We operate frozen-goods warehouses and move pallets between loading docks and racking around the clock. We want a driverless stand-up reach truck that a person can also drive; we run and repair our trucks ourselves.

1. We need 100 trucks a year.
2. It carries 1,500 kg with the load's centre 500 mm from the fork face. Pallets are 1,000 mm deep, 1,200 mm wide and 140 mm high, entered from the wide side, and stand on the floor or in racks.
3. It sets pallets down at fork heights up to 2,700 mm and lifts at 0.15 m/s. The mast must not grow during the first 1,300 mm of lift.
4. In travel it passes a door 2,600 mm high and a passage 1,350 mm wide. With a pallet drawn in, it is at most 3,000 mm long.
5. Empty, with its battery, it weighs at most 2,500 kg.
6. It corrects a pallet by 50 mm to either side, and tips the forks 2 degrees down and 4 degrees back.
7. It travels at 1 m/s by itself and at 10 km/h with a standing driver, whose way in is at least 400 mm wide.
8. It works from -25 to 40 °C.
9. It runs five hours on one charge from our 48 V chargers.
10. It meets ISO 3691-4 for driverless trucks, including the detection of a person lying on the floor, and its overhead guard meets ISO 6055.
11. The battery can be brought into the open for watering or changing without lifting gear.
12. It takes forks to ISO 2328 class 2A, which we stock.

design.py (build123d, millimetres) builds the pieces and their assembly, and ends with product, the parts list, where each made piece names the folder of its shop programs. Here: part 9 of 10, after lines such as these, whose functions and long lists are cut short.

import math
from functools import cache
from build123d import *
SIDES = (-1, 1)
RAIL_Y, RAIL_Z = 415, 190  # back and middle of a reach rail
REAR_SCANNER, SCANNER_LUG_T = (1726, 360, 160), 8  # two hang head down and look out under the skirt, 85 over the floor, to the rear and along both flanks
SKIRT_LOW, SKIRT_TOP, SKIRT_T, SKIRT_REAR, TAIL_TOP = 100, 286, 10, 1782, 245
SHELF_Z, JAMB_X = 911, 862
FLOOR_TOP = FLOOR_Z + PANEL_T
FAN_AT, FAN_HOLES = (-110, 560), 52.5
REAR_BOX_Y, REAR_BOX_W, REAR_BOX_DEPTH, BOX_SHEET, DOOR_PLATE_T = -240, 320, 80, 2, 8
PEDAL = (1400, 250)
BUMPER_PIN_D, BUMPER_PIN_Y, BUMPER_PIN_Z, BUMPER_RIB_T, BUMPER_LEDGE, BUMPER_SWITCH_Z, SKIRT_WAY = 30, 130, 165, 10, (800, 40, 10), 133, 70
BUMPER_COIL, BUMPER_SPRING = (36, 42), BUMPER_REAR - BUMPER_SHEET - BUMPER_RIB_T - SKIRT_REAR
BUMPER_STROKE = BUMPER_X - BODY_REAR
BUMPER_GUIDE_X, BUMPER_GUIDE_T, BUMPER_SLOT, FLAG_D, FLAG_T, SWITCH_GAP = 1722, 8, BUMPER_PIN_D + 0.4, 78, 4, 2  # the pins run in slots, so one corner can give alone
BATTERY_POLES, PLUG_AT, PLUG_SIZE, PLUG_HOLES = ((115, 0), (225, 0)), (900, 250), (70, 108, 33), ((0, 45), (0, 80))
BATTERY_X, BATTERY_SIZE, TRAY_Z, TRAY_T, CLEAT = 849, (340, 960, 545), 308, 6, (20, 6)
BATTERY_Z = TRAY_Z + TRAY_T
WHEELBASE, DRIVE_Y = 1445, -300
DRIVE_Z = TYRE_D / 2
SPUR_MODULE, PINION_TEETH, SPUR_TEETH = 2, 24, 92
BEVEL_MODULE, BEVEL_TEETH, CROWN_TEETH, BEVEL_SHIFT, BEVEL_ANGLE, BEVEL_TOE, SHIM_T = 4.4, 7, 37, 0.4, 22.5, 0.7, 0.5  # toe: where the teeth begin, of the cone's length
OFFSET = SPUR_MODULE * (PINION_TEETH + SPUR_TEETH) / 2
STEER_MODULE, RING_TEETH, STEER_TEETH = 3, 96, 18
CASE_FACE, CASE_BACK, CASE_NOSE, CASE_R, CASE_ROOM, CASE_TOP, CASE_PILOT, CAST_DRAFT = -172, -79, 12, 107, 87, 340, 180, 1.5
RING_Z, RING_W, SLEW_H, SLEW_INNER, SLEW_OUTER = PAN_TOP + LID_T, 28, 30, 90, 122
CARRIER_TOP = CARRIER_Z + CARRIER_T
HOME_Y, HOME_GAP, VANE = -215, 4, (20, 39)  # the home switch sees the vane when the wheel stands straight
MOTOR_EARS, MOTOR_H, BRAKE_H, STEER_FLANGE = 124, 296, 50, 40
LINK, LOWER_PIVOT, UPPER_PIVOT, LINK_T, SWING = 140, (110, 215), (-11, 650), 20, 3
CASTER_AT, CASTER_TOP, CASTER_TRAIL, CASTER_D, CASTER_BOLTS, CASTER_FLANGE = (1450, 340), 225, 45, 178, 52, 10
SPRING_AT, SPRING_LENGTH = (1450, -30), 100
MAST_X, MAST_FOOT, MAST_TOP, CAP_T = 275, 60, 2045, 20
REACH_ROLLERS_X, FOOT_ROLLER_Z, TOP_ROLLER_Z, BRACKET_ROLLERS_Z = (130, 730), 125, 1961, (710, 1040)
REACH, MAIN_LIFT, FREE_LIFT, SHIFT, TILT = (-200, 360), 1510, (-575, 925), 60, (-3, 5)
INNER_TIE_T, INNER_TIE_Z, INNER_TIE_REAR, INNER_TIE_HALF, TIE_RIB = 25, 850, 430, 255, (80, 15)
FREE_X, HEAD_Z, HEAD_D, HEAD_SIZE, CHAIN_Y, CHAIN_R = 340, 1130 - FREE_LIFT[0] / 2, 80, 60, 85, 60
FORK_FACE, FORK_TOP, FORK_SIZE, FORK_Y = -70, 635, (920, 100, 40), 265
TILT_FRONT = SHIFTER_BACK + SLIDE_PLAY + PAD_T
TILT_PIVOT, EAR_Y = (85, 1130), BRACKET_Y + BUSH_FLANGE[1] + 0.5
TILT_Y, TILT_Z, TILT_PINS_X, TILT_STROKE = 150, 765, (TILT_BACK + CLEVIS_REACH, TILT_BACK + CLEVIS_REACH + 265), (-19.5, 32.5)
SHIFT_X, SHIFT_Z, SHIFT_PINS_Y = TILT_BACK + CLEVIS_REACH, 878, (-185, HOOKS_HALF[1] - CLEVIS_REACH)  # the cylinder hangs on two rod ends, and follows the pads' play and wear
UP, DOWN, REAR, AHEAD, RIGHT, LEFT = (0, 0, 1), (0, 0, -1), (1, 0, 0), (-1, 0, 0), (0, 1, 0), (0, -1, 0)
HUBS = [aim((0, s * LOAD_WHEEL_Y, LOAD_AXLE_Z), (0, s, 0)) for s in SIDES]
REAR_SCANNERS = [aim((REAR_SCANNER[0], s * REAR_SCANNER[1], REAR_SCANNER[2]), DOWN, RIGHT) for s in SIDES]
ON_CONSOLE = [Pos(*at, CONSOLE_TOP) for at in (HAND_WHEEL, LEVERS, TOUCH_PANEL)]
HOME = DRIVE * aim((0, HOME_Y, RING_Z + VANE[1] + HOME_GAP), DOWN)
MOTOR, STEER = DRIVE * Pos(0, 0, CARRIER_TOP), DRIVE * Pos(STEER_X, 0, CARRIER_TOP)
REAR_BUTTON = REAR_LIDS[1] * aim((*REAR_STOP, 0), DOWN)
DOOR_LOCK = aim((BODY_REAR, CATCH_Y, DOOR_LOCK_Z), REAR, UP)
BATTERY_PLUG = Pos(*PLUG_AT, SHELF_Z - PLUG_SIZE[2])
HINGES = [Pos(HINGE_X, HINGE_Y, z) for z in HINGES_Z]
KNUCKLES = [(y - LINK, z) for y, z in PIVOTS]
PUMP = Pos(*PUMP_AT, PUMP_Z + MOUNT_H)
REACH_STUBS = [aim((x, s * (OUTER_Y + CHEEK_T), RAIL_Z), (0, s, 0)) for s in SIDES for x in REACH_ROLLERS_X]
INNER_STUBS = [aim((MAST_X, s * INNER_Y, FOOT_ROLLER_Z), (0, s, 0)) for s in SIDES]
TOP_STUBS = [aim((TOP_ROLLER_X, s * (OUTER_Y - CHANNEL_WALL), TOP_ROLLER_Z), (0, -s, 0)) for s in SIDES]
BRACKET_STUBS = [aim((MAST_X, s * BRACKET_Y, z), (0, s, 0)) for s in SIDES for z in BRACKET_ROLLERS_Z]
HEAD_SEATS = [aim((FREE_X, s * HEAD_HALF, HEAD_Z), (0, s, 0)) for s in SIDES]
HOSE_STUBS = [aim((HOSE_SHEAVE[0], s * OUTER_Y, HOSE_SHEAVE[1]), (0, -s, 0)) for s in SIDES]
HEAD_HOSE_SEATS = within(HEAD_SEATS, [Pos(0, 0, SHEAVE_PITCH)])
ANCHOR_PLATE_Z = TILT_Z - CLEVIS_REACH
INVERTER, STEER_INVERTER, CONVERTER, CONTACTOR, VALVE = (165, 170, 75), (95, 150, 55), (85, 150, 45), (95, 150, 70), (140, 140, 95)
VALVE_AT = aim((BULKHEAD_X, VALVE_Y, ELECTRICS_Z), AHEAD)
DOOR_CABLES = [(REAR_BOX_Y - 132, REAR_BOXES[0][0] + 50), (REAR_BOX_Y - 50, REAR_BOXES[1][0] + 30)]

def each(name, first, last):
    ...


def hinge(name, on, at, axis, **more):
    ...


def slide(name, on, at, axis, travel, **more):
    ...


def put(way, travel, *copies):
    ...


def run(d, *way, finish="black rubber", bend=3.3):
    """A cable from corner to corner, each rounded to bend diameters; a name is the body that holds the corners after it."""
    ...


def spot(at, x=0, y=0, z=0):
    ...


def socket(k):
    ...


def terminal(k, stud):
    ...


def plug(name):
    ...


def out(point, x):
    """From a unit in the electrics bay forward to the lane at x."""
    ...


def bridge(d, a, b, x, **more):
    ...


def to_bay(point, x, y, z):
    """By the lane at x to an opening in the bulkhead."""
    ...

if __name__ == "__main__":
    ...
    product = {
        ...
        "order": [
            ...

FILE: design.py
            put(UP, 120, "Near doubler-1", "Far doubler-1"), put((-0.0872, 0, 0.9962), 60, "Deck-1"),
            put(DOWN, 60, "Catch lug-1"), put(UP, 98, "Front console post-1", "Front console post-2"),
            put(UP, 54, "Rear console post-1", "Rear console post-2"),
            # Load wheels and the scanners over them
            put(UP, 17, "Small cable bush-1", "Small cable bush-2"), {"put": ["Small cable bush-3", "Small cable bush-4"], "path": [[15, 0, 0], [0, 0, -250]]},
            {"put": ["Small cable bush-14", "Small cable bush-15"], "path": [[-17, 0, 0], [0, 0, -250]]}, put(AHEAD, 17, "Small cable bush-16", "Small cable bush-17"), put(RIGHT, 17, "Small cable bush-5"), put(REAR, 17, "Small cable bush-6", "Small cable bush-12"), {"put": ["Large cable bush-1"], "path": [[1.743, 0, -19.924], [560, 0, 0]]},
            put(UP, 10, "Safety scanner-1", "Safety scanner-2"), put(UP, 29, *each("Scanner screw", 1, 4)),
            {"group": "left hood", "steps": [
                {"put": ["Hood-1"]}, put(LEFT, 13, "Hood outer side-1"), put(RIGHT, 13, "Hood inner side-1"),
            ]},
            put(UP, 157, "@left hood"),
            {"group": "right hood", "steps": [
                {"put": ["Hood-2"]}, put(RIGHT, 13, "Hood outer side-2"), put(LEFT, 13, "Hood inner side-2"),
            ]},
            put(UP, 157, "@right hood"), put(LEFT, 26, *each("Hood screw, thread lock", 1, 4)), put(RIGHT, 26, *each("Hood screw, thread lock", 5, 8)),
            put(AHEAD, 26, "Hood screw, thread lock-9", "Hood screw, thread lock-10"), put(UP, 13, "Hood lid-1", "Hood lid-2"), put(UP, 20, *each("Hood lid screw, thread lock", 1, 8)),
            {"group": "left load wheel", "steps": [
                {"put": ["Load hub-1"]}, put(LEFT, 124, "Load tyre band-1", "Load tyre-1"), put(LEFT, 120, "Wheel bearing inner ring-1", "Wheel bearing outer ring-1"),
                put(LEFT, 100, "Wheel spacer-1"), put(LEFT, 60, "Wheel bearing inner ring-2", "Wheel bearing outer ring-2"),
            ]},
            put(LEFT, 130, "@left load wheel"), put(LEFT, 45, "Axle nut-1"), put(LEFT, 44, "Hub cap-1"), put(LEFT, 30, *each("Hub cap screw, thread lock", 1, 3)),
            {"group": "right load wheel", "steps": [
                {"put": ["Load hub-2"]}, put(RIGHT, 124, "Load tyre band-2", "Load tyre-2"), put(RIGHT, 120, "Wheel bearing inner ring-3", "Wheel bearing outer ring-3"),
                put(RIGHT, 100, "Wheel spacer-2"), put(RIGHT, 60, "Wheel bearing inner ring-4", "Wheel bearing outer ring-4"),
            ]},
            put(RIGHT, 130, "@right load wheel"), put(RIGHT, 45, "Axle nut-2"), put(RIGHT, 44, "Hub cap-2"), put(RIGHT, 30, *each("Hub cap screw, thread lock", 4, 6)),
            # Suspension
            put(REAR, 30, "Pivot bush-1", "Pivot bush-3"), put(AHEAD, 30, "Pivot bush-2", "Pivot bush-4"), put(DOWN, 12, *each("Buffer", 1, 4)), put(AHEAD, 12, "Buffer-5", "Buffer-6"), put(AHEAD, 72, "Draw-wire sensor-1"),
            put(AHEAD, 32, "Sensor screw-1", "Sensor screw-2"),
            {"group": "upper link", "steps": [
                {"put": ["Link web-1"]}, put(AHEAD, 30, "Upper arm-1"), put(REAR, 30, "Upper arm-2"),
            ]},
            put(LEFT, 220, "@upper link"), {"put": ["Pivot pin-1"], "path": [[50, 0, 0], [0, 0, 130], [500, 0, 0]]},
            {"put": ["Pin screw, thread lock-1", "Grease nipple-1"], "path": [[30, 0, 0], [0, 0, 130], [500, 0, 0]]}, {"put": ["Pivot pin-2"], "path": [[-50, 0, 0], [0, 0, 130], [500, 0, 0]]},
            {"put": ["Pin screw, thread lock-2", "Grease nipple-2"], "path": [[-30, 0, 0], [0, 0, 130], [500, 0, 0]]},
            # Hydraulic supply
            {"group": "tank", "steps": [
                {"put": ["Tank back-1"]}, put(REAR, 122, "Tank wrap-1"), put(LEFT, 100, "Return pipe-1"), put(LEFT, 13, "Tank end-1"), put(RIGHT, 13, "Tank end-2"), put(UP, 26, "Tank boss-1", "Tank boss-2"),
                put(DOWN, 26, "Tank boss-3", "Suction boss-1"), put(REAR, 26, "Tank boss-4"), put(UP, 74, "Return filter-1"), put(DOWN, 12, "Suction seal-1"), put(DOWN, 48, "Suction adapter-1"), put(DOWN, 30, "Drain plug-1"),
                put(REAR, 30, "Level glass-1"),
            ]},
            put(REAR, 520, "@tank"), put(REAR, 27, *each("Tank screw, thread lock", 1, 4)), put(UP, 120, "Filler breather-1"), put(UP, 35, *each("Pump mount", 1, 4)),
            {"put": ["Pump motor-1", "Gear pump-1"], "path": [[0, 0, 112], [480, 0, 0]]}, {"put": [*each("Pump screw, thread lock", 1, 4)], "path": [[0, 0, 320], [520, 0, 0]]},
            # Drive unit
            {"group": "gear train", "steps": [
                {"put": ["Gear case-1"]},
                {"group": "bevel shaft", "steps": [
                    {"put": ["Bevel pinion-1"]}, put(UP, 160, "Pinion shim-1"), put(UP, 160, "Column bearing inner ring-1", "Column bearing outer ring-1"),
                    # The depth of case and pan is gauged against the stack, and the column shim picked to suit
                    put(UP, 150, "Column spacer-1"), put(UP, 90, "Column shim-1"), put(UP, 90, "Column bearing inner ring-2", "Column bearing outer ring-2"),
                ]},
                put(UP, 140, "@bevel shaft"), put(RIGHT, 50, "Axle bearing inner ring-1", "Axle bearing outer ring-1"), put(RIGHT, 20, "Shaft seal-1"), put(RIGHT, 223, "Wheel shaft-1"),
                # The axle shim is picked from the end float with a thick trial shim; pinion shim and crown shim set tooth contact and backlash
                put(LEFT, 160, "Axle spacer-1"), put(LEFT, 115, "Axle shim-1"),
                put(LEFT, 115, "Axle bearing inner ring-2", "Axle bearing outer ring-2"), put(LEFT, 95, "Crown shim-1"), {"put": ["Crown key-1"], "path": [[12, 0, 0], [0, -90, 0]]},
                {"put": ["Crown key-2"], "path": [[-12, 0, 0], [0, -90, 0]]}, put(LEFT, 100, "Crown wheel-1"), put(LEFT, 30, "Crown nut-1"),
                {"group": "case cover", "steps": [
                    {"put": ["Case cover-1"]}, put(RIGHT, 13, "Cover seal-1"), put(LEFT, 30, "Oil plug-1"),
                ]},

                put(LEFT, 39, "@case cover"), put(LEFT, 40, *each("Cover bolt", 1, 6)), put(UP, 82, "Gear pan-1"), put(UP, 70, *each("Pan screw, thread lock", 1, 4)),
                put(UP, 70, "Spur wheel-1"), put(UP, 16, "Spur nut-1"), put(UP, 20, "Pan dowel-1", "Pan dowel-2"), put(REAR, 30, "Oil plug-2"), put(AHEAD, 30, "Gear breather-1"),
                {"group": "gear lid", "steps": [
                    {"put": ["Gear lid-1"]}, put(UP, 20, "Home vane-1"), put(DOWN, 18, "Motor seal-1"),
                ]},
                put(UP, 25, "@gear lid"),
                put(UP, 40, *each("Lid screw", 1, 8)),
                {"group": "drive wheel", "steps": [
                    {"put": ["Wheel rim-1"]}, put(RIGHT, 155, "Drive tyre band-1", "Drive tyre-1"),
                ]},
                put(RIGHT, 140, "@drive wheel"), put(RIGHT, 52, *each("Wheel bolt, thread lock", 1, 6)), put(UP, 38, "Ring gear-1"),
                put(UP, 40, "Slewing inner ring-1", "Slewing outer ring-1"),
                # The dowel holes are reamed through the stack while a mandrel centres it on the motor's axis; after that it goes together the same way every time
                put(UP, 80, "Ring dowel-1", "Ring dowel-2"), put(UP, 80, *each("Ring screw", 1, 6)),
                {"group": "carrier", "steps": [
                    {"put": ["Carrier plate-1"]}, put(AHEAD, 30, "Carrier cheek-1"), put(REAR, 30, "Carrier cheek-2"), put(DOWN, 120, "Carrier web-1"), put(UP, 25, "Spring boss-2"),
                    put(REAR, 30, "Pivot bush-5", "Pivot bush-7"), put(AHEAD, 30, "Pivot bush-6", "Pivot bush-8"),
                ]},
                put(UP, 340, "@carrier"), put(UP, 50, "Carrier dowel-1", "Carrier dowel-2"), put(UP, 65, *each("Slewing screw", 1, 6)), put(UP, 55, "Home switch-1"), put(UP, 25, "Home switch nut-1"),
                {"group": "traction motor", "steps": [
                    {"put": ["Traction stator-1", "Traction rotor-1"]}, put(DOWN, 65, "Seal sleeve-1"), put((0.9914, 0.1305, 0), 16, "Pinion key-1"), put(DOWN, 38, "Motor pinion-1"), put(DOWN, 15, "End washer-1"),
                    put(DOWN, 26, "End screw, thread lock-1"), put(UP, 84, "Brake-1"), put(UP, 78, *each("Brake screw", 1, 3)),
                ]},
                put(UP, 160, "@traction motor"), put(UP, 57, *each("Motor screw", 1, 3)),
                {"group": "steering motor", "steps": [
                    {"put": ["Steering motor-1", "Steering output-1"]}, put((0.9848, 0.1736, 0), 16, "Long key-1"), put(DOWN, 50, "Steering pinion-1"), put(DOWN, 15, "End washer-2"),
                    put(DOWN, 26, "End screw, thread lock-2"),
                ]},
                put(UP, 100, "@steering motor"), put(UP, 43, *each("Steering screw", 1, 4)), put(UP, 30, "Suspension spring-1"),
            ]},
            # The frame stands on a lift, and the drive unit is raised into it
            put(DOWN, 950, "@gear train"), {"put": ["Pivot pin-3"], "path": [[50, 0, 0], [0, 0, 130], [500, 0, 0]]},
            {"put": ["Pin screw, thread lock-3", "Grease nipple-3"], "path": [[30, 0, 0], [0, 0, 130], [500, 0, 0]]}, {"put": ["Pivot pin-4"], "path": [[-50, 0, 0], [0, 0, 130], [500, 0, 0]]},
            {"put": ["Pin screw, thread lock-4", "Grease nipple-4"], "path": [[-30, 0, 0], [0, 0, 130], [500, 0, 0]]},
            {"group": "lower link", "steps": [
                {"put": ["Link web-2"]}, put(UP, 30, "Caster plate-1"), put(AHEAD, 30, "Lower arm-1"), put(REAR, 30, "Lower arm-2"),
                put(DOWN, 38, "Caster top-1", "Caster fork-1", "Caster wheels-1"),
                {"put": ["Caster bolt, thread lock-1", "Caster bolt, thread lock-2"], "path": [[0, 0, -26], [0, -60, 0], [0, 0, -200]]},
                {"put": ["Caster bolt, thread lock-3", "Caster bolt, thread lock-4"], "path": [[0, 0, -26], [0, 60, 0], [0, 0, -200]]},
            ]},
            put(DOWN, 300, "@lower link"), put(REAR, 58, "Pivot pin-5"), put(AHEAD, 58, "Pivot pin-6"), put(REAR, 32, "Pin screw, thread lock-5", "Grease nipple-5"), put(AHEAD, 32, "Pin screw, thread lock-6", "Grease nipple-6"),
            put(REAR, 58, "Pivot pin-7"), put(AHEAD, 58, "Pivot pin-8"), put(REAR, 32, "Pin screw, thread lock-7", "Grease nipple-7"), put(AHEAD, 32, "Pin screw, thread lock-8", "Grease nipple-8"),
            # Electrics behind the front panel
            {"group": "heat plate", "steps": [
                {"put": ["Heat plate-1"]}, put(AHEAD, 87, "Traction inverter-1"), put(AHEAD, 87, "Pump inverter-1"), put(AHEAD, 67, "Steering inverter-1"), put(AHEAD, 55, "Converter-1"),
                put(AHEAD, 82, "Main contactor-1"), put(AHEAD, 27, *each("Unit screw", 1, 20)), put(AHEAD, 26, *each("Board spacer", 1, 6)), put(AHEAD, 12, "Controller board-1"),
                put(AHEAD, 19, *each("Board screw", 1, 6)), put(AHEAD, 40, "Board gasket-1"),
                {"group": "board cover", "steps": [
                    {"put": ["Board cover-1"]}, put(LEFT, 12, "Board cover end-1"), put(RIGHT, 12, "Board cover end-2"), put(AHEAD, 17, *each("Board grommet", 1, 9)),
                ]},
                put(AHEAD, 50, "@board cover"), put(AHEAD, 50, *each("Board cover screw, thread lock", 1, 4)),
            ]},
            put(AHEAD, 350, "@heat plate"), put(AHEAD, 34, *each("Heat plate screw", 1, 4)), 
            {"group": "valve block", "steps": [
                {"put": ["Valve block-1"]}, put(DOWN, 30, "Lift relief valve-1"),
            ]},
            put(AHEAD, 350, "@valve block"), put(AHEAD, 30, *each("Valve screw", 1, 4)),
            put(DOWN, 56, "Guide sensor-1"), put(DOWN, 32, "Sensor screw-3", "Sensor screw-4"), put(DOWN, 60, "Battery socket-1", "Battery plug-1"),
            put(DOWN, 56, "Socket screw, thread lock-1", "Socket screw, thread lock-2"),
            {"group": "battery tray", "steps": [
                {"put": ["Tray plate-1"]}, put(DOWN, 40, "Tray bar-1", "Tray bar-2"), put(UP, 30, "Tray cleat-1", "Tray cleat-2"), put(UP, 35, "Battery lock-1"),
                put(LEFT, 30, "Tray roller-1", "Tray roller-2"), put(RIGHT, 30, "Tray roller-3", "Tray roller-4"), put(UP, 40, "Battery-1"),
            ]},
            put(AHEAD, 400, "@battery tray"), put(UP, 110, "Tray pin-1", "Tray pin-2"),
            # Standing place, console and guard
            put(UP, 39, "Presence pedal-1"), put(UP, 28, *each("Pedal screw", 1, 4)), put(UP, 60, "Floor mat-1"), put(LEFT, 55, "Back pad-1"),
            {"group": "console", "steps": [
                {"put": ["Console-1"]}, put(UP, 24, "Steering sensor-1", "Hand wheel-1"), put(UP, 86, "Lever unit-1"), put(UP, 160, "Touch panel-1"), put(DOWN, 130, "Console plate-1"),
                put(DOWN, 29, *each("Control screw", 1, 6)), put((-0.0091, -0.9945, 0.1041), 11, "Stop label-1"), put((-0.0091, 0.9945, 0.1041), 11, "Stop label-2"),
                put((-0.0091, -0.9945, 0.1041), 73, "Stop button-1"), put((-0.0091, 0.9945, 0.1041), 73, "Stop button-2"), put((-0.0091, -0.9945, 0.1041), 76, "Mode switch-1"),
                put((0.0091, 0.9945, -0.1041), 45, "Panel nut-1", "Panel nut-3"), put((0.0091, -0.9945, -0.1041), 45, "Panel nut-2"),
                put(UP, 50, "Horn button-1"), put(DOWN, 45, "Panel nut-7"), put(UP, 17, "Console plug-1"),
            ]},
            put(UP, 150, "@console"), put(UP, 13, *each("Console sleeve", 1, 4)), put(UP, 12, *each("Console washer", 1, 4)), put(UP, 29, *each("Console screw", 1, 4)),
            {"group": "guard", "steps": [
                {"put": ["Roof rim-1"]}, put(UP, 85, "Roof front bar-1"), put(UP, 70, *each("Roof bar", 1, 7)), put(DOWN, 16, "Roof plate-1"), put(DOWN, 245, "Camera strap-1"),
                put(DOWN, 100, "Upper post-1"), put(UP, 15, "Post lid-1"), put(LEFT, 20, "Roof gusset-1"), put(DOWN, 16, "Post cap-1"), put(DOWN, 50, "Lower post-1"),
                put((0.0872, 0, -0.9962), 25, "Near foot-1"), put(REAR, 80, "Lamp arm-1", "Lamp arm-2"), put(AHEAD, 360, "Post cheek-1", "Post cheek-2"),
                put((-0.0698, 0, -0.9976), 450, "Far post-1"), put((-0.9976, 0, 0.0698), 100, "Far post lid-1"), put((0.9252, 0, -0.3795), 15, "Post back-1"),
                put((-0.7254, 0, 0.6884), 15, "Post brow-1"), put(LEFT, 15, "Post rib-1"), put((0.0872, 0, -0.9962), 25, "Far foot-1"), put(REAR, 17, "Small cable bush-7", "Small cable bush-8"),
                put(UP, 17, "Small cable bush-9"), put(UP, 17, "Large cable bush-2"), {"put": ["Large cable bush-3"], "path": [[12, 0, 0], [0, 0, 80]]},
                put(LEFT, 20, "Post screw, thread lock-1", "Post screw, thread lock-2", "Post bolt, thread lock-1"), put(AHEAD, 20, "Post screw, thread lock-3"), put(RIGHT, 20, "Post bolt, thread lock-2"),
            ]},
            put(UP, 150, "@guard"), {"put": [*each("Guard screw, thread lock", 1, 4)], "path": [[3.922, 0, -44.829], [520, 0, 0]]},
            {"put": [*each("Guard screw, thread lock", 5, 8)], "path": [[4.358, 0, -49.81], [0, -60, 0], [-300, 0, 0]]}, put((-0.9877, 0, 0.1564), 60, "Front panel-1"),
            put((-0.9877, 0, 0.1564), 25, *each("Panel screw, thread lock", 1, 4)), put(LEFT, 61, "Work lamp-1"), put(UP, 15, "Lamp screw-1", "Lamp screw-2"), put(UP, 20, "Amber lamp-1"),
            put(UP, 20, "Tail lamp-1"), put(UP, 85, "Horn-1"), put(UP, 85, "Horn screw, thread lock-1", "Horn screw, thread lock-2"),
            put(DOWN, 55, "Radio unit-1"), put(DOWN, 27, *each("Unit screw", 21, 24)), put(DOWN, 20, *each("Roof box spacer", 1, 4)),
            {"group": "roof box", "steps": [
                {"put": ["Roof box-1"]}, put(DOWN, 72, "Tower green-1", "Tower amber-1", "Tower red-1"), put(UP, 45, "Panel nut-4"),
            ]},
            put(DOWN, 170, "@roof box"), put(DOWN, 25, *each("Box screw, thread lock", 1, 4)), put(LEFT, 85, "Obstacle camera-1"), put(RIGHT, 35, "Camera screw-1", "Camera screw-2"),
            {"group": "navigation head", "steps": [
                {"put": ["Roof bracket-1"]}, put(UP, 116, "Scanner stand-1"), put(AHEAD, 160, "Navigation scanner-1"), put(REAR, 32, "Sensor screw-5", "Sensor screw-6"),
            ]},
            put(UP, 198, "@navigation head"), put(LEFT, 27, *each("Bracket bolt, thread lock", 1, 4)),
            # Rear door and bumper
            put(REAR, 12, "Buffer-7"),
            {"group": "door", "steps": [
                {"put": ["Door-1"]}, put(AHEAD, 16, "Hinge pad-1", "Hinge pad-2"), put(REAR, 18, "Door plate-1"), put(REAR, 17, "Small cable bush-10", "Small cable bush-11"),
                put(REAR, 33, "Door lock-1", "Lock barrel-1"), put(AHEAD, 45, "Panel nut-5"), put(AHEAD, 14, "Lock cam-1"), put(AHEAD, 24, "Cam bolt, thread lock-1"),
                put(REAR, 22, "Door leaf-1", "Door leaf-2", "Frame leaf-1", "Frame leaf-2"), put(REAR, 25, *each("Hinge screw, thread lock", 1, 4)), put(AHEAD, 35, "Fan-1"),
                put(REAR, 24, *each("Fan screw", 1, 4)), put(REAR, 70, "Navigation computer-1"), put(REAR, 65, "Safety controller-1"), put(REAR, 27, *each("Unit screw", 25, 32)),
                put(REAR, 20, *each("Rear box spacer", 1, 4)), put(REAR, 92, "Computer box-1"),
                {"group": "safety box", "steps": [
                    {"put": ["Safety box-1"]}, put(REAR, 11, "Stop label-3"), put(REAR, 73, "Stop button-3"), put(AHEAD, 45, "Panel nut-6"),
                ]},
                put(REAR, 115, "@safety box"), put(REAR, 25, *each("Box screw, thread lock", 5, 8)),
            ]},
            {"put": ["@door"], "path": [[0, -34, 0], [300, 0, 0]]}, put(REAR, 23, *each("Hinge post screw, thread lock", 1, 4)), put(UP, 35, "Tail bolt-1", "Tail bolt-2"),
            put(DOWN, 70, "Safety scanner-3", "Safety scanner-4"), put(DOWN, 70, "Safety scanner-5", "Safety scanner-6"),
            put(DOWN, 100, *each("Scanner screw", 5, 8)), put(DOWN, 100, *each("Scanner screw", 9, 12)), put(REAR, 70, "Bumper switch-1", "Bumper switch-2"), put(AHEAD, 55, "Switch nut-1", "Switch nut-2"),
            {"group": "bumper", "steps": [
                {"put": ["Bumper top-1"]}, put(DOWN, 150, "Bumper shell-1"),
                {"group": "left bumper pin", "steps": [
                    {"put": ["Bumper rib-1"]}, put(AHEAD, 20, "Bumper pin-1"),
                ]},
                put(DOWN, 150, "@left bumper pin"),
                {"group": "right bumper pin", "steps": [
                    {"put": ["Bumper rib-2"]}, put(AHEAD, 20, "Bumper pin-2"),
                ]},
                put(DOWN, 150, "@right bumper pin"), put(AHEAD, 235, "Bumper spring-1", "Bumper spring-2"),
            ]},
            put(REAR, 150, "@bumper"), put(AHEAD, 25, "Bumper flag-1", "Bumper flag-2"), put(AHEAD, 22, "Bumper nut, thread lock-1", "Bumper nut, thread lock-2"),
            # Reach carriage and outer mast
            {"group": "mast", "steps": [
                {"put": ["Carriage web-1"]}, put(LEFT, 35, "Carriage cheek-1"), put(RIGHT, 35, "Carriage cheek-2"), put(DOWN, 60, "Carriage foot-1"),
                put(REAR, 73, "Clevis lug-1", "Clevis lug-2"), put(UP, 200, "Platform-1"), put(UP, 45, "Draw lug-1", "Draw lug-2"),
                put(LEFT, 60, "Roller stub-1", "Roller stub-2"), put(RIGHT, 60, "Roller stub-3", "Roller stub-4"),
                {"group": "outer mast", "steps": [
                    {"put": ["Lower outer tie-1"]}, put(AHEAD, 160, "Left outer rail-1"), put(AHEAD, 160, "Right outer rail-1"), put(REAR, 135, "Upper outer tie-1"),
                    put(LEFT, 25, "Sheave bracket-1"), put(RIGHT, 25, "Sheave bracket-2"), put(RIGHT, 60, "Roller stub-5", "Roller stub-9"), put(LEFT, 60, "Roller stub-6", "Roller stub-10"),
                    put(LEFT, 25, "Hose arm-1"),
                ]},
                put(UP, 360, "@outer mast"), put(REAR, 15, "Wire end-1"), put(AHEAD, 20, *each("Wear plug, thread lock", 1, 2)), put(UP, 17, "Loop bush-1"),
                put(AHEAD, 30, "Rail block-1"), put(AHEAD, 40, *each("Block bolt, thread lock", 1, 2)),
                put(RIGHT, 45, "Roller inner ring-7", "Roller tyre-7"), put(LEFT, 45, "Roller inner ring-8", "Roller tyre-8"), put(RIGHT, 15, "Circlip-9"), put(LEFT, 15, "Circlip-10"),
                put(LEFT, 45, "Roller inner ring-1", "Roller tyre-1"), put(LEFT, 45, "Roller inner ring-2", "Roller tyre-2"), put(RIGHT, 45, "Roller inner ring-3", "Roller tyre-3"),
                put(RIGHT, 45, "Roller inner ring-4", "Roller tyre-4"), put(LEFT, 15, "Circlip-1", "Circlip-2"), put(RIGHT, 15, "Circlip-3", "Circlip-4"),
                put(RIGHT, 45, "Sheave inner ring-1", "Sheave-1"), put(LEFT, 45, "Sheave inner ring-2", "Sheave-2"), put(RIGHT, 15, "Circlip-5"), put(LEFT, 15, "Circlip-6"),
                {"group": "left main cylinder", "steps": [
                    {"put": ["Main barrel-1"]}, put(DOWN, 42, "Main cylinder base-1"), put(UP, 50, "Small cylinder neck-1"),
                    {"group": "left main rod", "steps": [
                        {"put": ["Main rod-1"]}, put(DOWN, 54, "Small piston-1"), put(DOWN, 25, "Small piston seal-1"), put(DOWN, 15, "Small piston guide-1"),
                    ]},
                    put(UP, 1584, "@left main rod"),
                    {"group": "left main gland", "steps": [
                        {"put": ["Small gland-1"]}, put(DOWN, 20, "Small back-up ring-1"), put(DOWN, 20, "Small bore seal-1"), put(UP, 30, "Small rod guide-1"), put(UP, 20, "Small rod seal-1"), put(UP, 15, "Small wiper-1"),
                    ]},
                    put(UP, 334, "@left main gland"),
                ]},
                put(UP, 1900, "@left main cylinder"),
                {"group": "right main cylinder", "steps": [
                    {"put": ["Main barrel-2"]}, put(DOWN, 42, "Main cylinder base-2"), put(UP, 50, "Small cylinder neck-2"),
                    {"group": "right main rod", "steps": [
                        {"put": ["Main rod-2"]}, put(DOWN, 54, "Small piston-2"), put(DOWN, 25, "Small piston seal-2"), put(DOWN, 15, "Small piston guide-2"),
                    ]},
                    put(UP, 1584, "@right main rod"),
                    {"group": "right main gland", "steps": [
                        {"put": ["Small gland-2"]}, put(DOWN, 20, "Small back-up ring-2"), put(DOWN, 20, "Small bore seal-2"), put(UP, 30, "Small rod guide-2"), put(UP, 20, "Small rod seal-2"), put(UP, 15, "Small wiper-2"),
                    ]},
                    put(UP, 334, "@right main gland"),
                ]},
                put(UP, 1900, "@right main cylinder"), put(DOWN, 13, "Cylinder washer-1", "Cylinder washer-2"), put(DOWN, 60, "Cylinder bolt, thread lock-1", "Cylinder bolt, thread lock-2"),
                {"put": ["Banjo-1", "Banjo-2"], "path": [[6, 0, 0], [0, 0, 300], [200, 0, 0]]}, {"put": ["Ram burst valve-1", "Ram burst valve-2"], "path": [[90, 0, 0], [0, 0, -150]]},
                put(REAR, 26, "Breather plug-1", "Breather plug-2"),
                put(UP, 72, "Draw-wire sensor-2"), put(UP, 32, "Sensor screw-7", "Sensor screw-8"), put(LEFT, 52, "Hose manifold-1"), put(LEFT, 68, "Manifold screw-1", "Manifold screw-2"),
                put(DOWN, 25, "Pressure sensor-1"),
                put(LEFT, 34, "Height switch-1"), put(LEFT, 31, *each("Switch bolt, thread lock", 1, 4)), put(LEFT, 90, "Lead clip-1"), put(LEFT, 90, "Clip screw, thread lock-5"),
                # Inner mast, lift bracket and free-lift cylinder
                {"group": "inner mast", "steps": [
                    {"put": ["Lower inner tie-1"]}, put(AHEAD, 160, "Inner rail-1", "Inner rail-2"), put(REAR, 161, "Upper inner tie-1"), put(REAR, 75, *each("Tie gusset", 1, 4)),
                    put(REAR, 25, "Tie rib-1", "Tie rib-2"), put(UP, 30, "Mast cap-1"), put(LEFT, 60, "Roller stub-7", "Roller track-1"), put(RIGHT, 60, "Roller stub-8", "Roller track-2"),
                    put(LEFT, 45, "Roller inner ring-5", "Roller tyre-5"), put(RIGHT, 45, "Roller inner ring-6", "Roller tyre-6"), put(LEFT, 15, "Circlip-7"), put(RIGHT, 15, "Circlip-8"),
                    put(UP, 17, "Large cable bush-4"), put(DOWN, 38, "Hose clip-1", "Hose clip-2"), put(UP, 38, "Hose clip-3"), put(UP, 22, "Cable clip-1"),
                    put(DOWN, 28, "Clip screw, thread lock-1", "Clip screw, thread lock-2"), put(UP, 28, "Clip screw, thread lock-3", "Clip screw, thread lock-4"),
                    put(DOWN, 15, "Wire end-2"), put(DOWN, 15, "Wire end-3"), put(LEFT, 20, "Switch magnet-1"),
                    {"group": "lift bracket", "steps": [
                        {"put": ["Anchor plate-1"]}, put(UP, 140, "Bracket beam-1"), put(UP, 73, *each("Clevis lug", 3, 6)), put(LEFT, 35, "Bracket cheek-1"),
                        put(RIGHT, 35, "Bracket cheek-2"), put(REAR, 70, "Hose lug-1", "Hose lug-2"), put(AHEAD, 38, "Twin clip-1", "Cable clip-2"), put(AHEAD, 28, *each("Clip screw, thread lock", 6, 7)),
                        put(REAR, 60, "Selector valve-1"), put(REAR, 27, *each("Unit screw", 33, 36)), put(LEFT, 72, "Draw-wire sensor-3"),
                        put(LEFT, 32, "Sensor screw-9", "Sensor screw-10"), put(LEFT, 60, "Roller stub-11", "Roller stub-12"), put(RIGHT, 60, "Roller stub-13", "Roller stub-14"),
                        put(LEFT, 45, "Roller inner ring-9", "Roller tyre-9"), put(LEFT, 45, "Roller inner ring-10", "Roller tyre-10"),
                        put(RIGHT, 45, "Roller inner ring-11", "Roller tyre-11"), put(RIGHT, 45, "Roller inner ring-12", "Roller tyre-12"), put(LEFT, 15, "Circlip-11", "Circlip-12"),
                        put(RIGHT, 15, "Circlip-13", "Circlip-14"), put(LEFT, 30, "Pivot bush-9"), put(RIGHT, 30, "Pivot bush-10"),
                        {"group": "left tilt cylinder", "steps": [
                            {"put": ["Tilt barrel-1"]}, put(REAR, 42, "Small cylinder base-1"), put(AHEAD, 50, "Small cylinder neck-3"),
                            {"group": "left tilt rod", "steps": [
                                {"put": ["Tilt rod-1"]}, put(REAR, 54, "Small piston-3"), put(REAR, 25, "Small piston seal-3"), put(REAR, 15, "Small piston guide-3"),
                            ]},
                            put(AHEAD, 106, "@left tilt rod"),
                            {"group": "left tilt gland", "steps": [
                                {"put": ["Small gland-3"]}, put(REAR, 20, "Small back-up ring-3"), put(REAR, 20, "Small bore seal-3"), put(AHEAD, 30, "Small rod guide-3"), put(AHEAD, 20, "Small rod seal-3"), put(AHEAD, 15, "Small wiper-3"),
                            ]},
                            put(AHEAD, 107, "@left tilt gland"), put(REAR, 88, "Rod end-1"), put(AHEAD, 88, "Rod end-2"), put(UP, 38, "Port adapter-1", "Port adapter-2"),
                        ]},
                        put(AHEAD, 200, "@left tilt cylinder"),
                        {"group": "right tilt cylinder", "steps": [
                            {"put": ["Tilt barrel-2"]}, put(REAR, 42, "Small cylinder base-2"), put(AHEAD, 50, "Small cylinder neck-4"),
                            {"group": "right tilt rod", "steps": [
                                {"put": ["Tilt rod-2"]}, put(REAR, 54, "Small piston-4"), put(REAR, 25, "Small piston seal-4"), put(REAR, 15, "Small piston guide-4"),
                            ]},
                            put(AHEAD, 106, "@right tilt rod"),
                            {"group": "right tilt gland", "steps": [
                                {"put": ["Small gland-4"]}, put(REAR, 20, "Small back-up ring-4"), put(REAR, 20, "Small bore seal-4"), put(AHEAD, 30, "Small rod guide-4"), put(AHEAD, 20, "Small rod seal-4"), put(AHEAD, 15, "Small wiper-4"),
                            ]},
                            put(AHEAD, 107, "@right tilt gland"), put(REAR, 88, "Rod end-3"), put(AHEAD, 88, "Rod end-4"), put(UP, 38, "Port adapter-3", "Port adapter-4"),
                        ]},
                        put(AHEAD, 200, "@right tilt cylinder"), put(RIGHT, 58, "Pin-1"), put(LEFT, 58, "Pin-2"), put(RIGHT, 32, "Pin screw, thread lock-9"),
                        put(LEFT, 32, "Pin screw, thread lock-10"),
                    ]},
                    put(DOWN, 1150, "@lift bracket"),
                    {"group": "free-lift cylinder", "steps": [
                        {"put": ["Free-lift barrel-1"]}, put(DOWN, 42, "Large cylinder base-1"), put(UP, 50, "Large cylinder neck-1"),
                        {"group": "free-lift rod", "steps": [
                            {"put": ["Free-lift rod-1"]}, put(DOWN, 54, "Large piston-1"), put(DOWN, 25, "Large piston seal-1"), put(DOWN, 15, "Large piston guide-1"),
                        ]},
                        put(UP, 536, "@free-lift rod"),
                        {"group": "free-lift gland", "steps": [
                            {"put": ["Large gland-1"]}, put(DOWN, 20, "Large back-up ring-1"), put(DOWN, 20, "Large bore seal-1"), put(UP, 30, "Large rod guide-1"), put(UP, 20, "Large rod seal-1"), put(UP, 15, "Large wiper-1"),
                        ]},
                        put(UP, 516, "@free-lift gland"),
                    ]},
                    put(UP, 2000, "@free-lift cylinder"), put(DOWN, 13, "Cylinder washer-3"), put(DOWN, 65, "Free-lift bolt, thread lock-1"),
                    {"put": ["Free-lift burst valve-1"], "path": [[5.619, 13.908, 0], [0, 0, 100], [300, 0, 0]]}, put((0.3746, 0.9272, 0), 26, "Breather plug-3"),
                    {"group": "sheave head", "steps": [
                        {"put": ["Sheave head-1"]}, put(LEFT, 80, "Sheave inner ring-3", "Sheave-3"),
                        put(RIGHT, 80, "Sheave inner ring-4", "Sheave-4"), put(LEFT, 55, "Sheave spacer-1"), put(RIGHT, 55, "Sheave spacer-2"),
                        put(LEFT, 45, "Sheave inner ring-5", "Sheave-5"), put(RIGHT, 45, "Sheave inner ring-6", "Sheave-6"), put(LEFT, 15, "Circlip-15"), put(RIGHT, 15, "Circlip-16"),
                    ]},
                    put(REAR, 200, "@sheave head"), put(UP, 100, "Head bolt, thread lock-1"),
                    {"group": "inner mast anchor 1", "steps": [
                        {"put": ["Chain anchor-1"]}, put(DOWN, 85, "Anchor nut-1"),
                    ]},
                    put(UP, 70, "@inner mast anchor 1"),
                    {"group": "inner mast anchor 2", "steps": [
                        {"put": ["Chain anchor-2"]}, put(DOWN, 85, "Anchor nut-2"),
                    ]},
                    put(UP, 70, "@inner mast anchor 2"), put(DOWN, 45, "Anchor nut-3", "Anchor nut-4"),
                    {"group": "lift bracket anchor 1", "steps": [
                        {"put": ["Chain anchor-3"]}, put(DOWN, 85, "Anchor nut-5"),
                    ]},
                    put(UP, 70, "@lift bracket anchor 1"),
                    {"group": "lift bracket anchor 2", "steps": [
                        {"put": ["Chain anchor-4"]}, put(DOWN, 85, "Anchor nut-6"),
                    ]},
                    put(UP, 70, "@lift bracket anchor 2"), put(DOWN, 45, "Anchor nut-7", "Anchor nut-8"),
                ]},
                # The foot rollers enter from the front, under the top rollers; the inner mast is then let down
                {"put": ["@inner mast"], "path": [[0, 0, 1710], [-400, 0, 0]]}, put(UP, 50, "Cap screw, thread lock-1", "Cap screw, thread lock-2"),
            ]},
            put(AHEAD, 1000, "@mast"), put(AHEAD, 20, "Rail cap-1", "Rail cap-2"), put(AHEAD, 36, *each("Rail cap bolt, thread lock", 1, 4)),
            {"group": "reach cylinder", "steps": [
                {"put": ["Reach barrel-1"]}, put(REAR, 42, "Small cylinder base-3"), put(AHEAD, 50, "Small cylinder neck-5"),
                {"group": "reach rod", "steps": [
                    {"put": ["Reach rod-1"]}, put(REAR, 54, "Small piston-5"), put(REAR, 25, "Small piston seal-5"), put(REAR, 15, "Small piston guide-5"),
                ]},
                put(AHEAD, 274, "@reach rod"),
                {"group": "reach gland", "steps": [
                    {"put": ["Small gland-5"]}, put(REAR, 20, "Small back-up ring-5"), put(REAR, 20, "Small bore seal-5"), put(AHEAD, 30, "Small rod guide-5"), put(AHEAD, 20, "Small rod seal-5"), put(AHEAD, 15, "Small wiper-5"),
                ]},
                put(AHEAD, 546, "@reach gland"), put(REAR, 88, "Rod end-5"), put(AHEAD, 88, "Rod end-6"), put(LEFT, 38, "Port adapter-5", "Port adapter-6"),
            ]},
            put(DOWN, 180, "@reach cylinder"), put(RIGHT, 58, "Pin-3"), put(RIGHT, 32, "Pin screw, thread lock-11"), put(RIGHT, 58, "Pin-4"), put(RIGHT, 32, "Pin screw, thread lock-12"),
            # Tilt frame, side shifter, forks and backrest
            {"group": "tilt frame", "steps": [
                {"put": ["Tilt plate-1"]}, put(REAR, 119, "Tilt ear-1", "Tilt ear-2"), put(REAR, 73, *each("Clevis lug", 7, 12)), put(UP, 15, "Wear pad-1"),
                put(REAR, 15, "Wear pad-2"), put(AHEAD, 15, "Wear pad-3"), put(UP, 26, "Pad screw, thread lock-1", "Pad screw, thread lock-2"),
                put(REAR, 26, "Pad screw, thread lock-3", "Pad screw, thread lock-4"), put(AHEAD, 26, "Pad screw, thread lock-5", "Pad screw, thread lock-6"),
                put(REAR, 72, "Draw-wire sensor-4"), put(REAR, 32, "Sensor screw-11", "Sensor screw-12"), put(REAR, 34, "Tilt sensor-1"), put(REAR, 32, "Sensor screw-13", "Sensor screw-14"),
                {"group": "shifter", "steps": [
                    {"put": ["Shifter plate-1"]}, put(REAR, 62, "Upper hook-1"), put(REAR, 103, "Shifter end-1", "Shifter end-2"), put(LEFT, 73, "Clevis lug-13", "Clevis lug-14"), put(LEFT, 15, "Wire end-4"),
                    put(UP, 15, "Grease nipple-11", "Grease nipple-12"), put(REAR, 15, "Grease nipple-13", "Grease nipple-14"), put(AHEAD, 15, "Grease nipple-15", "Grease nipple-16"),
                    put(REAR, 17, "Small cable bush-13"),
                ]},
                {"put": ["@shifter"], "path": [[0, 0, 34], [-130, 0, 0]]}, put(DOWN, 80, "Lower hook-1"), put(AHEAD, 40, *each("Hook screw, thread lock", 1, 4)),
                {"group": "shift cylinder", "steps": [
                    {"put": ["Shift barrel-1"]}, put(LEFT, 42, "Small cylinder base-4"), put(RIGHT, 50, "Small cylinder neck-6"),
                    {"group": "shift rod", "steps": [
                        {"put": ["Shift rod-1"]}, put(LEFT, 54, "Small piston-6"), put(LEFT, 25, "Small piston seal-6"), put(LEFT, 15, "Small piston guide-6"),
                    ]},
                    put(RIGHT, 134, "@shift rod"),
                    {"group": "shift gland", "steps": [
                        {"put": ["Shift gland-1"]}, put(LEFT, 20, "Small back-up ring-6"), put(LEFT, 20, "Small bore seal-6"), put(RIGHT, 30, "Shift rod guide-1"), put(RIGHT, 20, "Shift rod seal-1"), put(RIGHT, 15, "Shift wiper-1"),
                    ]},
                    put(RIGHT, 314, "@shift gland"), put(LEFT, 88, "Rod end-7"), put(RIGHT, 88, "Rod end-8"), put(REAR, 38, "Port adapter-7", "Port adapter-8"),
                ]},
                put(REAR, 100, "@shift cylinder"), {"put": ["Pin-7", "Pin-8"], "path": [[0, 0, 45], [120, 0, 0]]},
                {"put": ["Pin screw, thread lock-17", "Pin screw, thread lock-18"], "path": [[0, 0, 32], [120, 0, 0]]},
            ]},
            put(AHEAD, 250, "@tilt frame"), put(LEFT, 58, "Pivot pin-9"), put(RIGHT, 58, "Pivot pin-10"), put(LEFT, 32, "Pin screw, thread lock-13", "Grease nipple-9"), put(RIGHT, 32, "Pin screw, thread lock-14", "Grease nipple-10"),
            *[{"put": [copy], "path": [[0, y, 0], [50, 0, 0], [0, 0, -200]]} for copy, y in (("Pin-5", 58), ("Pin-6", -58), ("Pin screw, thread lock-15", 42), ("Pin screw, thread lock-16", -42))],
            put(AHEAD, 48, "Pallet sensor-1"), put(AHEAD, 32, "Sensor screw-15", "Sensor screw-16"), put(LEFT, 140, "Fork-1"),
            put(RIGHT, 140, "Fork-2"), put(UP, 58, "Fork lock screw, thread lock-1", "Fork lock screw, thread lock-2"), put(AHEAD, 30, *each("Fork tip sensor", 1, 4)),
            {"group": "backrest", "steps": [
                {"put": [*each("Backrest rail", 1, 3)]}, put(REAR, 50, *each("Backrest bar", 1, 7)), put(LEFT, 270, "Backrest side-1"), put(RIGHT, 270, "Backrest side-2"),
            ]},
            put(UP, 280, "@backrest"), put(LEFT, 42, "Backrest bolt, thread lock-1", "Backrest bolt, thread lock-2"),
            put(RIGHT, 42, "Backrest bolt, thread lock-3", "Backrest bolt, thread lock-4"),
            # The load
            put(AHEAD, 1010, "Pallet-1"), put(AHEAD, 994, "Cartons-1"),
        ],
        "joints": [
            hinge("left wheel", "frame", HUBS[0].position, RIGHT), hinge("right wheel", "frame", HUBS[1].position, RIGHT),
            hinge("suspension", "frame", (CASTER_AT[0], *LOWER_PIVOT), REAR, moves="lower link", range=[-SWING, SWING]),
            hinge("carrier", "lower link", (CASTER_AT[0], *KNUCKLES[0]), REAR),
            hinge("upper link", "frame", (CASTER_AT[0], *UPPER_PIVOT), REAR),
            hinge("caster fork", "lower link", (*CASTER_AT, CASTER_TOP), UP),
            hinge("caster wheels", "caster fork", (CASTER_AT[0] + CASTER_TRAIL, CASTER_AT[1], CASTER_D / 2), RIGHT),
            hinge("steering", "carrier", (WHEELBASE, DRIVE_Y, RING_Z), UP, moves="gear case", range=[-90, 90]),  # the driver's limits, counted from the home switch; no metal stop
            hinge("steering pinion", "carrier", STEER.position, UP),
            hinge("drive wheel", "gear case", (WHEELBASE, DRIVE_Y, DRIVE_Z), RIGHT),
            hinge("bevel shaft", "gear case", (WHEELBASE, DRIVE_Y - OFFSET, CASE_TOP), UP),
            hinge("traction rotor", "gear case", MOTOR.position, UP),  # its bearings are in the stator on the carrier, on the same axis as the steering
            slide("reach", "frame", (MAST_X, 0, RAIL_Z), REAR, REACH, moves="reach carriage"),
            slide("main lift", "reach carriage", (MAST_X, 0, FOOT_ROLLER_Z), UP, (0, MAIN_LIFT), moves="inner mast"),
            slide("free lift", "inner mast", (MAST_X, 0, BRACKET_ROLLERS_Z[0]), UP, FREE_LIFT, moves="lift bracket", after={"reach": REACH[0]}),  # the pallet is wider than the room between the legs, and comes down ahead of them
            slide("free-lift rod", "inner mast", (FREE_X, 0, HEAD_Z), UP, [v / 2 for v in FREE_LIFT]),
            hinge("tilt", "lift bracket", (TILT_PIVOT[0], 0, TILT_PIVOT[1]), RIGHT, moves="tilt frame", range=list(TILT)),
            hinge("tilt barrels", "lift bracket", (TILT_PINS_X[1], 0, TILT_Z), RIGHT),
            slide("tilt rods", "tilt barrels", (TILT_PINS_X[0], 0, TILT_Z), AHEAD, TILT_STROKE),
            slide("side shift", "tilt frame", (TILT_FRONT, 0, SHIFT_Z), RIGHT, (-SHIFT, SHIFT), moves="shifter"),
            hinge("door", "frame", HINGES[0].position, UP, range=[0, 90], after={"door lock": 90}, holds_by=["Lock cam-1", "Catch lug-1"]),
            hinge("door lock", "door", DOOR_LOCK.position, REAR, range=[0, 90], holds_by=["Lock barrel-1", "Door lock-1"]),
            slide("bumper", "frame", (SKIRT_REAR, 0, BUMPER_PIN_Z), AHEAD, (0, BUMPER_STROKE)),  # struck at a corner it also cocks a little
            hinge("hand wheel", "frame", ON_CONSOLE[0].position, UP),
            *[hinge(f"{name} {k}", on, stub.position, RIGHT) for name, on, stubs in (
                ("reach roller", "reach carriage", REACH_STUBS), ("mast roller", "inner mast", INNER_STUBS), ("top roller", "reach carriage", TOP_STUBS), ("bracket roller", "lift bracket", BRACKET_STUBS),
                ("chain sheave", "free-lift rod", HEAD_SEATS), ("head sheave", "free-lift rod", HEAD_HOSE_SEATS), ("hose sheave", "reach carriage", HOSE_STUBS)) for k, stub in enumerate(stubs, 1)],
        ],
        "loops": [{"between": ["upper link", "carrier"], "at": [CASTER_AT[0], *KNUCKLES[1]], "axis": REAR},
                  {"between": ["tilt rods", "tilt frame"], "at": [TILT_PINS_X[0], 0, TILT_Z], "axis": RIGHT}],
        "couples": [
            {"follows": "steering pinion", "drive": "steering", "ratio": -RING_TEETH / STEER_TEETH, "between": ["Steering pinion-1", "Ring gear-1"]},
            {"follows": "bevel shaft", "drive": "drive wheel", "ratio": CROWN_TEETH / BEVEL_TEETH, "between": ["Bevel pinion-1", "Crown wheel-1"]},
            {"follows": "traction rotor", "drive": "bevel shaft", "ratio": -SPUR_TEETH / PINION_TEETH, "between": ["Motor pinion-1", "Spur wheel-1"]},
            {"follows": "free-lift rod", "drive": "free lift", "ratio": 0.5, "cable": True},
        ],
        "stops": [
            {"joint": "suspension", "at": -SWING, "between": ["Lower arm-1", "Buffer-1"]}, {"joint": "suspension", "at": SWING, "between": ["Lower arm-1", "Buffer-2"]},
            {"joint": "reach", "at": REACH[0], "between": ["Small piston-5", "Small gland-5"]}, {"joint": "reach", "at": REACH[1], "between": ["Carriage cheek-1", "Buffer-5"]},
            {"joint": "main lift", "at": 0, "between": ["Small piston-1", "Main cylinder base-1"]}, {"joint": "main lift", "at": MAIN_LIFT, "between": ["Small piston-1", "Small gland-1"]},
            {"joint": "free lift", "at": FREE_LIFT[0], "between": ["Large piston-1", "Large cylinder base-1"]}, {"joint": "free lift", "at": FREE_LIFT[1], "between": ["Large piston-1", "Large gland-1"]},
            {"joint": "side shift", "at": -SHIFT, "between": ["Small piston-6", "Small cylinder base-4"]}, {"joint": "side shift", "at": SHIFT, "between": ["Small piston-6", "Shift gland-1"]},
            {"joint": "door", "at": 0, "between": ["Door-1", "Buffer-7"]}, {"joint": "door", "at": 90, "between": ["Door leaf-1", "Frame leaf-1"]},
            *[{"joint": "door lock", "at": at, "between": ["Lock barrel-1", "Door lock-1"]} for at in (0, 90)],
            {"joint": "bumper", "at": 0, "between": ["Bumper flag-1", "Bumper guide-1"]}, {"joint": "bumper", "at": BUMPER_STROKE, "between": ["Bumper top-1", "Step frame-1"]},
        ],
        "springs": [{"copy": "Suspension spring-1", "from": ["carrier", [*SPRING_AT, CARRIER_TOP]], "to": ["frame", [*SPRING_AT, CARRIER_TOP + SPRING_LENGTH]]},
                    *[{"copy": f"Bumper spring-{k}", "from": ["frame", [SKIRT_REAR, s * BUMPER_PIN_Y, BUMPER_PIN_Z]], "to": ["bumper", [SKIRT_REAR + BUMPER_SPRING, s * BUMPER_PIN_Y, BUMPER_PIN_Z]]} for k, s in enumerate(SIDES, 1)]],
        "rolls": {"along": AHEAD, "wheels": [["left wheel", "Load tyre-1"], ["right wheel", "Load tyre-2"], ["drive wheel", "Drive tyre-1"], ["caster wheels", "Caster wheels-1"]], "driven_by": "drive wheel"},
        # Reach, tilt and shift are rated at 14 MPa and peak at the main relief's 18, reach and shift on the rod side. The lifts are rated at 8.5 MPa and peak at their own relief's 9.5;
        # the pressure sensor stops either at 110 % of the rated load. Main lift and tilt are for their two cylinders together.
        "drives": [
            {"joint": "drive wheel", "by": ["Traction stator-1", "Traction rotor-1"], "rated": 400, "peak": 900, "speed": 965, "brake": True, "with": "steering"},
            {"joint": "steering", "by": ["Steering motor-1", "Steering output-1"], "rated": 290, "peak": 600, "speed": 60},
            {"joint": "reach", "by": ["Reach barrel-1", "Reach rod-1"], "rated": 8900, "peak": 11500, "speed": 100, "brake": True},
            {"joint": "main lift", "by": ["Main barrel-1", "Main rod-1"], "rated": 21400, "peak": 23900, "speed": 150, "brake": True},
            {"joint": "free lift", "by": ["Free-lift barrel-1", "Free-lift rod-1"], "rated": 27000, "peak": 30200, "speed": 150, "brake": True},
            {"joint": "tilt rods", "by": ["Tilt barrel-1", "Tilt rod-1"], "rated": 35000, "peak": 45000, "speed": 20, "brake": True},
            {"joint": "side shift", "by": ["Shift barrel-1", "Shift rod-1"], "rated": 12300, "peak": 15800, "speed": 50, "brake": True},
        ],
        "tools": [{"on": "Fork-1", "at": [FORK_FACE - 500, 0, FORK_TOP], "payload_kg": 1500}],  # both forks share the load
        # Rails. 48 V: battery, 280 Ah, through its connector, the 355 A fuse and the main contactor to the traction and pump inverters (350 A peak, 50 mm2) and the steering
        # driver (40 A, 6 mm2, fused 50 A). 24 V: converter, 16 A, fed ahead of the contactor and fused 15 A there; fused 12 A on the board. 5 V: the board's own regulator, 0.5 A.
        # The mode switch's second contact starts the converter through a lead of two cores: with the key at off, 24 V is dead, the contactor open, the brake set and the valves shut.
        # Motors: traction from its inverter, pump from its inverter, steering from its driver; each encoder goes back to the same unit, and the home switch to the steering driver.
        # Board outputs: six valve coils (plug valves), selector coil (mast), brake (bay), contactor coil (inverters), work and amber lamps (post).
        # 24 V alone: tail lamp (post) and fan (door). CAN and 24 V: inverters; computer and safety controller (door); hand wheel, levers with the horn button, touch panel (console); radio unit, and from it horn, signal tower,
        # camera and navigation scanner (post); leg scanners, guide sensor, reach encoder (legs); lift, shift and tilt encoders, pressure sensor, height switch, pallet and
        # fork-tip sensors (mast, by the manifold's junction box); rear scanners (bay). Inputs: mode switch (console), pedal and bumper switches (bay).
        # The three stop buttons and the safety controller's relay lie in series with the coils of contactor, brake and valves: opened, the truck brakes and holds.
        "cables": [
            *[run(18, body, (FREE_X + s * CHAIN_R, y, z), "free-lift rod", (FREE_X + s * CHAIN_R, y, HEAD_Z + CHAIN_R), (FREE_X, y, HEAD_Z + CHAIN_R), finish="blackened steel", bend=CHAIN_R / 18)
              for y in (-CHAIN_Y, CHAIN_Y) for body, s, z in (("inner mast", 1, INNER_TIE_Z + 85), ("lift bracket", -1, ANCHOR_PLATE_Z + 60))],
            # Battery and 48 V
            # The battery's leads lie in a loop over the cells, and reach the plug when the tray is drawn out
            *[run(13, (BATTERY_X + u, v, BATTERY_Z + BATTERY_SIZE[2] - 28), (BATTERY_X + u, v, SHELF_Z - PLUG_SIZE[2] / 2),
                  *((x, y, SHELF_Z - PLUG_SIZE[2] / 2) for x, y in ((edge, -80), (edge, low), (PLUG_AT[0] + 17 * s, low))), spot(BATTERY_PLUG, 17 * s, -75, PLUG_SIZE[2] / 2), finish=colour)
              for (u, v), s, edge, low, colour in zip(BATTERY_POLES, SIDES[::-1], (1015, 1105), (-180, -215), ("#a02020 rubber", "black rubber"))],
            *[run(13, spot(BATTERY_PLUG, 17 * s, PLUG_SIZE[1], PLUG_SIZE[2] / 2), spot(BATTERY_PLUG, 17 * s, 170, PLUG_SIZE[2] / 2), (x, 555, SHELF_Z - PLUG_SIZE[2] / 2), (x, 555, 985), *out(terminal(4, stud), x - 30)[::-1], finish=colour)
              for x, s, stud, colour in zip((975, 1045), SIDES, (1, 2), ("black rubber", "#a02020 rubber"))],
            *[bridge(13, terminal(4, a), terminal(k, b), x, finish=colour) for k, a, b, x, colour in (
                (0, 0, -2, 1055, "#a02020 rubber"), (0, -1, -1, 1038, "black rubber"), (1, 0, -2, 1020, "#a02020 rubber"), (1, -1, -1, 1003, "black rubber"))],
            *[bridge(6, terminal(4, a), terminal(2, b), x) for a, b, x in ((-2, -2, 1085), (-1, -1, 1076))],
            bridge(8, terminal(4, 1), socket(3), 1068), bridge(8, socket(3), plug("supply"), 1080),
            *[bridge(6, plug("inverters"), socket(k), 1060 - 8 * k) for k in (0, 1, 2, 4)],
            bridge(9, plug("valves"), spot(VALVE_AT, z=VALVE[2] - 40), 985),
            # Motor phases, encoders and brake
            *[run(12, *to_bay(terminal(0, k), 1050, -200 + 14 * k, 1122), (WHEELBASE + 20 * (k - 1), -200 + 14 * k, 1122), "carrier", (WHEELBASE + 20 * (k - 1), -186, 900), (WHEELBASE + 20 * (k - 1), -186, CARRIER_TOP + MOTOR_H - 70), finish="#e07818 rubber") for k in range(3)],
            *[run(12, *to_bay(terminal(1, k), 1060, -244 + 14 * k, 1122), (1335 + 14 * k, -244 + 14 * k, 1122), (1335 + 14 * k, -470 - 14 * k, 1075), (1335 + 14 * k, -470 - 14 * k, 995), finish="#e07818 rubber") for k in range(3)],
            *[run(5, *to_bay(terminal(2, k), 1095, -158 + 6 * k, 1120), (1600 + 10 * k, -158 + 6 * k, 1120), "carrier", spot(STEER, 10 * k - 10, 12, 400), spot(STEER, 10 * k - 10, 12, 270), finish="#e07818 rubber") for k in range(3)],
            run(6, *to_bay(socket(2), 1085, -138, 1120), (1630, -138, 1120), "carrier", spot(STEER, 0, -12, 400), spot(STEER, 0, -12, 270)),

            run(4, *to_bay(socket(2), 1078, -146, 1134), (1480, -146, 1134), "carrier", (1480, DRIVE_Y + HOME_Y, 1000), spot(HOME, z=-200), spot(HOME, z=-60)),
            run(6, *to_bay(socket(0), 1080, -205, 1145), (1400, -205, 1145), "carrier", spot(MOTOR, z=500), spot(MOTOR, z=MOTOR_H + BRAKE_H + 24)),
            run(6, *to_bay(socket(1), 1080, -235, 1145), (1320, -235, 1145), (1320, -440, 1120), spot(PUMP, 0, 40, 340), spot(PUMP, 0, 40, 290)),
            run(6, *to_bay(plug("bay"), 1112, -195, 1145), (1450, -195, 1145), "carrier", spot(MOTOR, 0, 55, 500), spot(MOTOR, 0, 55, MOTOR_H + BRAKE_H)),
            # Door: computer, safety controller, stop button and fan; the slack lies by the hinge
            *[run(7, *to_bay(plug("door"), 1110, -125 + 12 * k, 1146), (1500, -125 + 12 * k, 1146), (1600, 45, 1050 - 60 * k), "door", (1655, -10, z - 80), (1655, y, z), (1734, y, z), (1734, edge, z - 8 * k))
              for k, ((y, z), edge) in enumerate(zip(DOOR_CABLES, (REAR_BOX_Y - 106, REAR_BOX_Y - 26)))],
            run(4, "door", spot(REAR_BUTTON, z=-40), spot(REAR_BUTTON, z=-62), (1723, REAR_BOX_Y - 26, 880)),
            run(4, *to_bay(plug("door"), 1102, -101, 1142), (1500, -101, 1142), (1590, 50, 930), "door", (1655, -10, 790), (1680, FAN_AT[0], 720), (1680, FAN_AT[0], FAN_AT[1] + 60)),
            # Pedal, bumper switches and rear scanners
            run(6, *to_bay(plug("bay"), 1106, -110, 1120), (1365, -110, 1120), (1365, 45, 1000), (1365, 45, 400), (PEDAL[0], 45, FLOOR_TOP + 22), (PEDAL[0], 120, FLOOR_TOP + 22), (PEDAL[0], PEDAL[1] - 30, FLOOR_TOP + 14)),
            *[run(5, *to_bay(plug("bay"), 1100, -103, 1128), (1635 + 8 * s, -103, 1128), (1635 + 8 * s, -40, 700), (1645, -40, 230), (1690, s * SKIRT_WAY, BUMPER_PIN_Z), (1820, s * SKIRT_WAY, BUMPER_PIN_Z),
                  (1820, s * SKIRT_WAY, BUMPER_SWITCH_Z), (1820, s * BUMPER_PIN_Y, BUMPER_SWITCH_Z), (BUMPER_GUIDE_X + SWITCH_GAP + 60, s * BUMPER_PIN_Y, BUMPER_SWITCH_Z)) for s in SIDES],
            *[run(6, *to_bay(plug("bay"), 1094, -128, 1130), (1635, -128, 1130), (1635, -128, 700), (1672, -110 + 8 * s, 330), (1672, -110 + 8 * s, 212), (1690, s * 270, 212), (REAR_SCANNER[0], s * 270, 130), spot(at, -40 * s, 0, 30))
              for s, at in zip(SIDES, REAR_SCANNERS)],
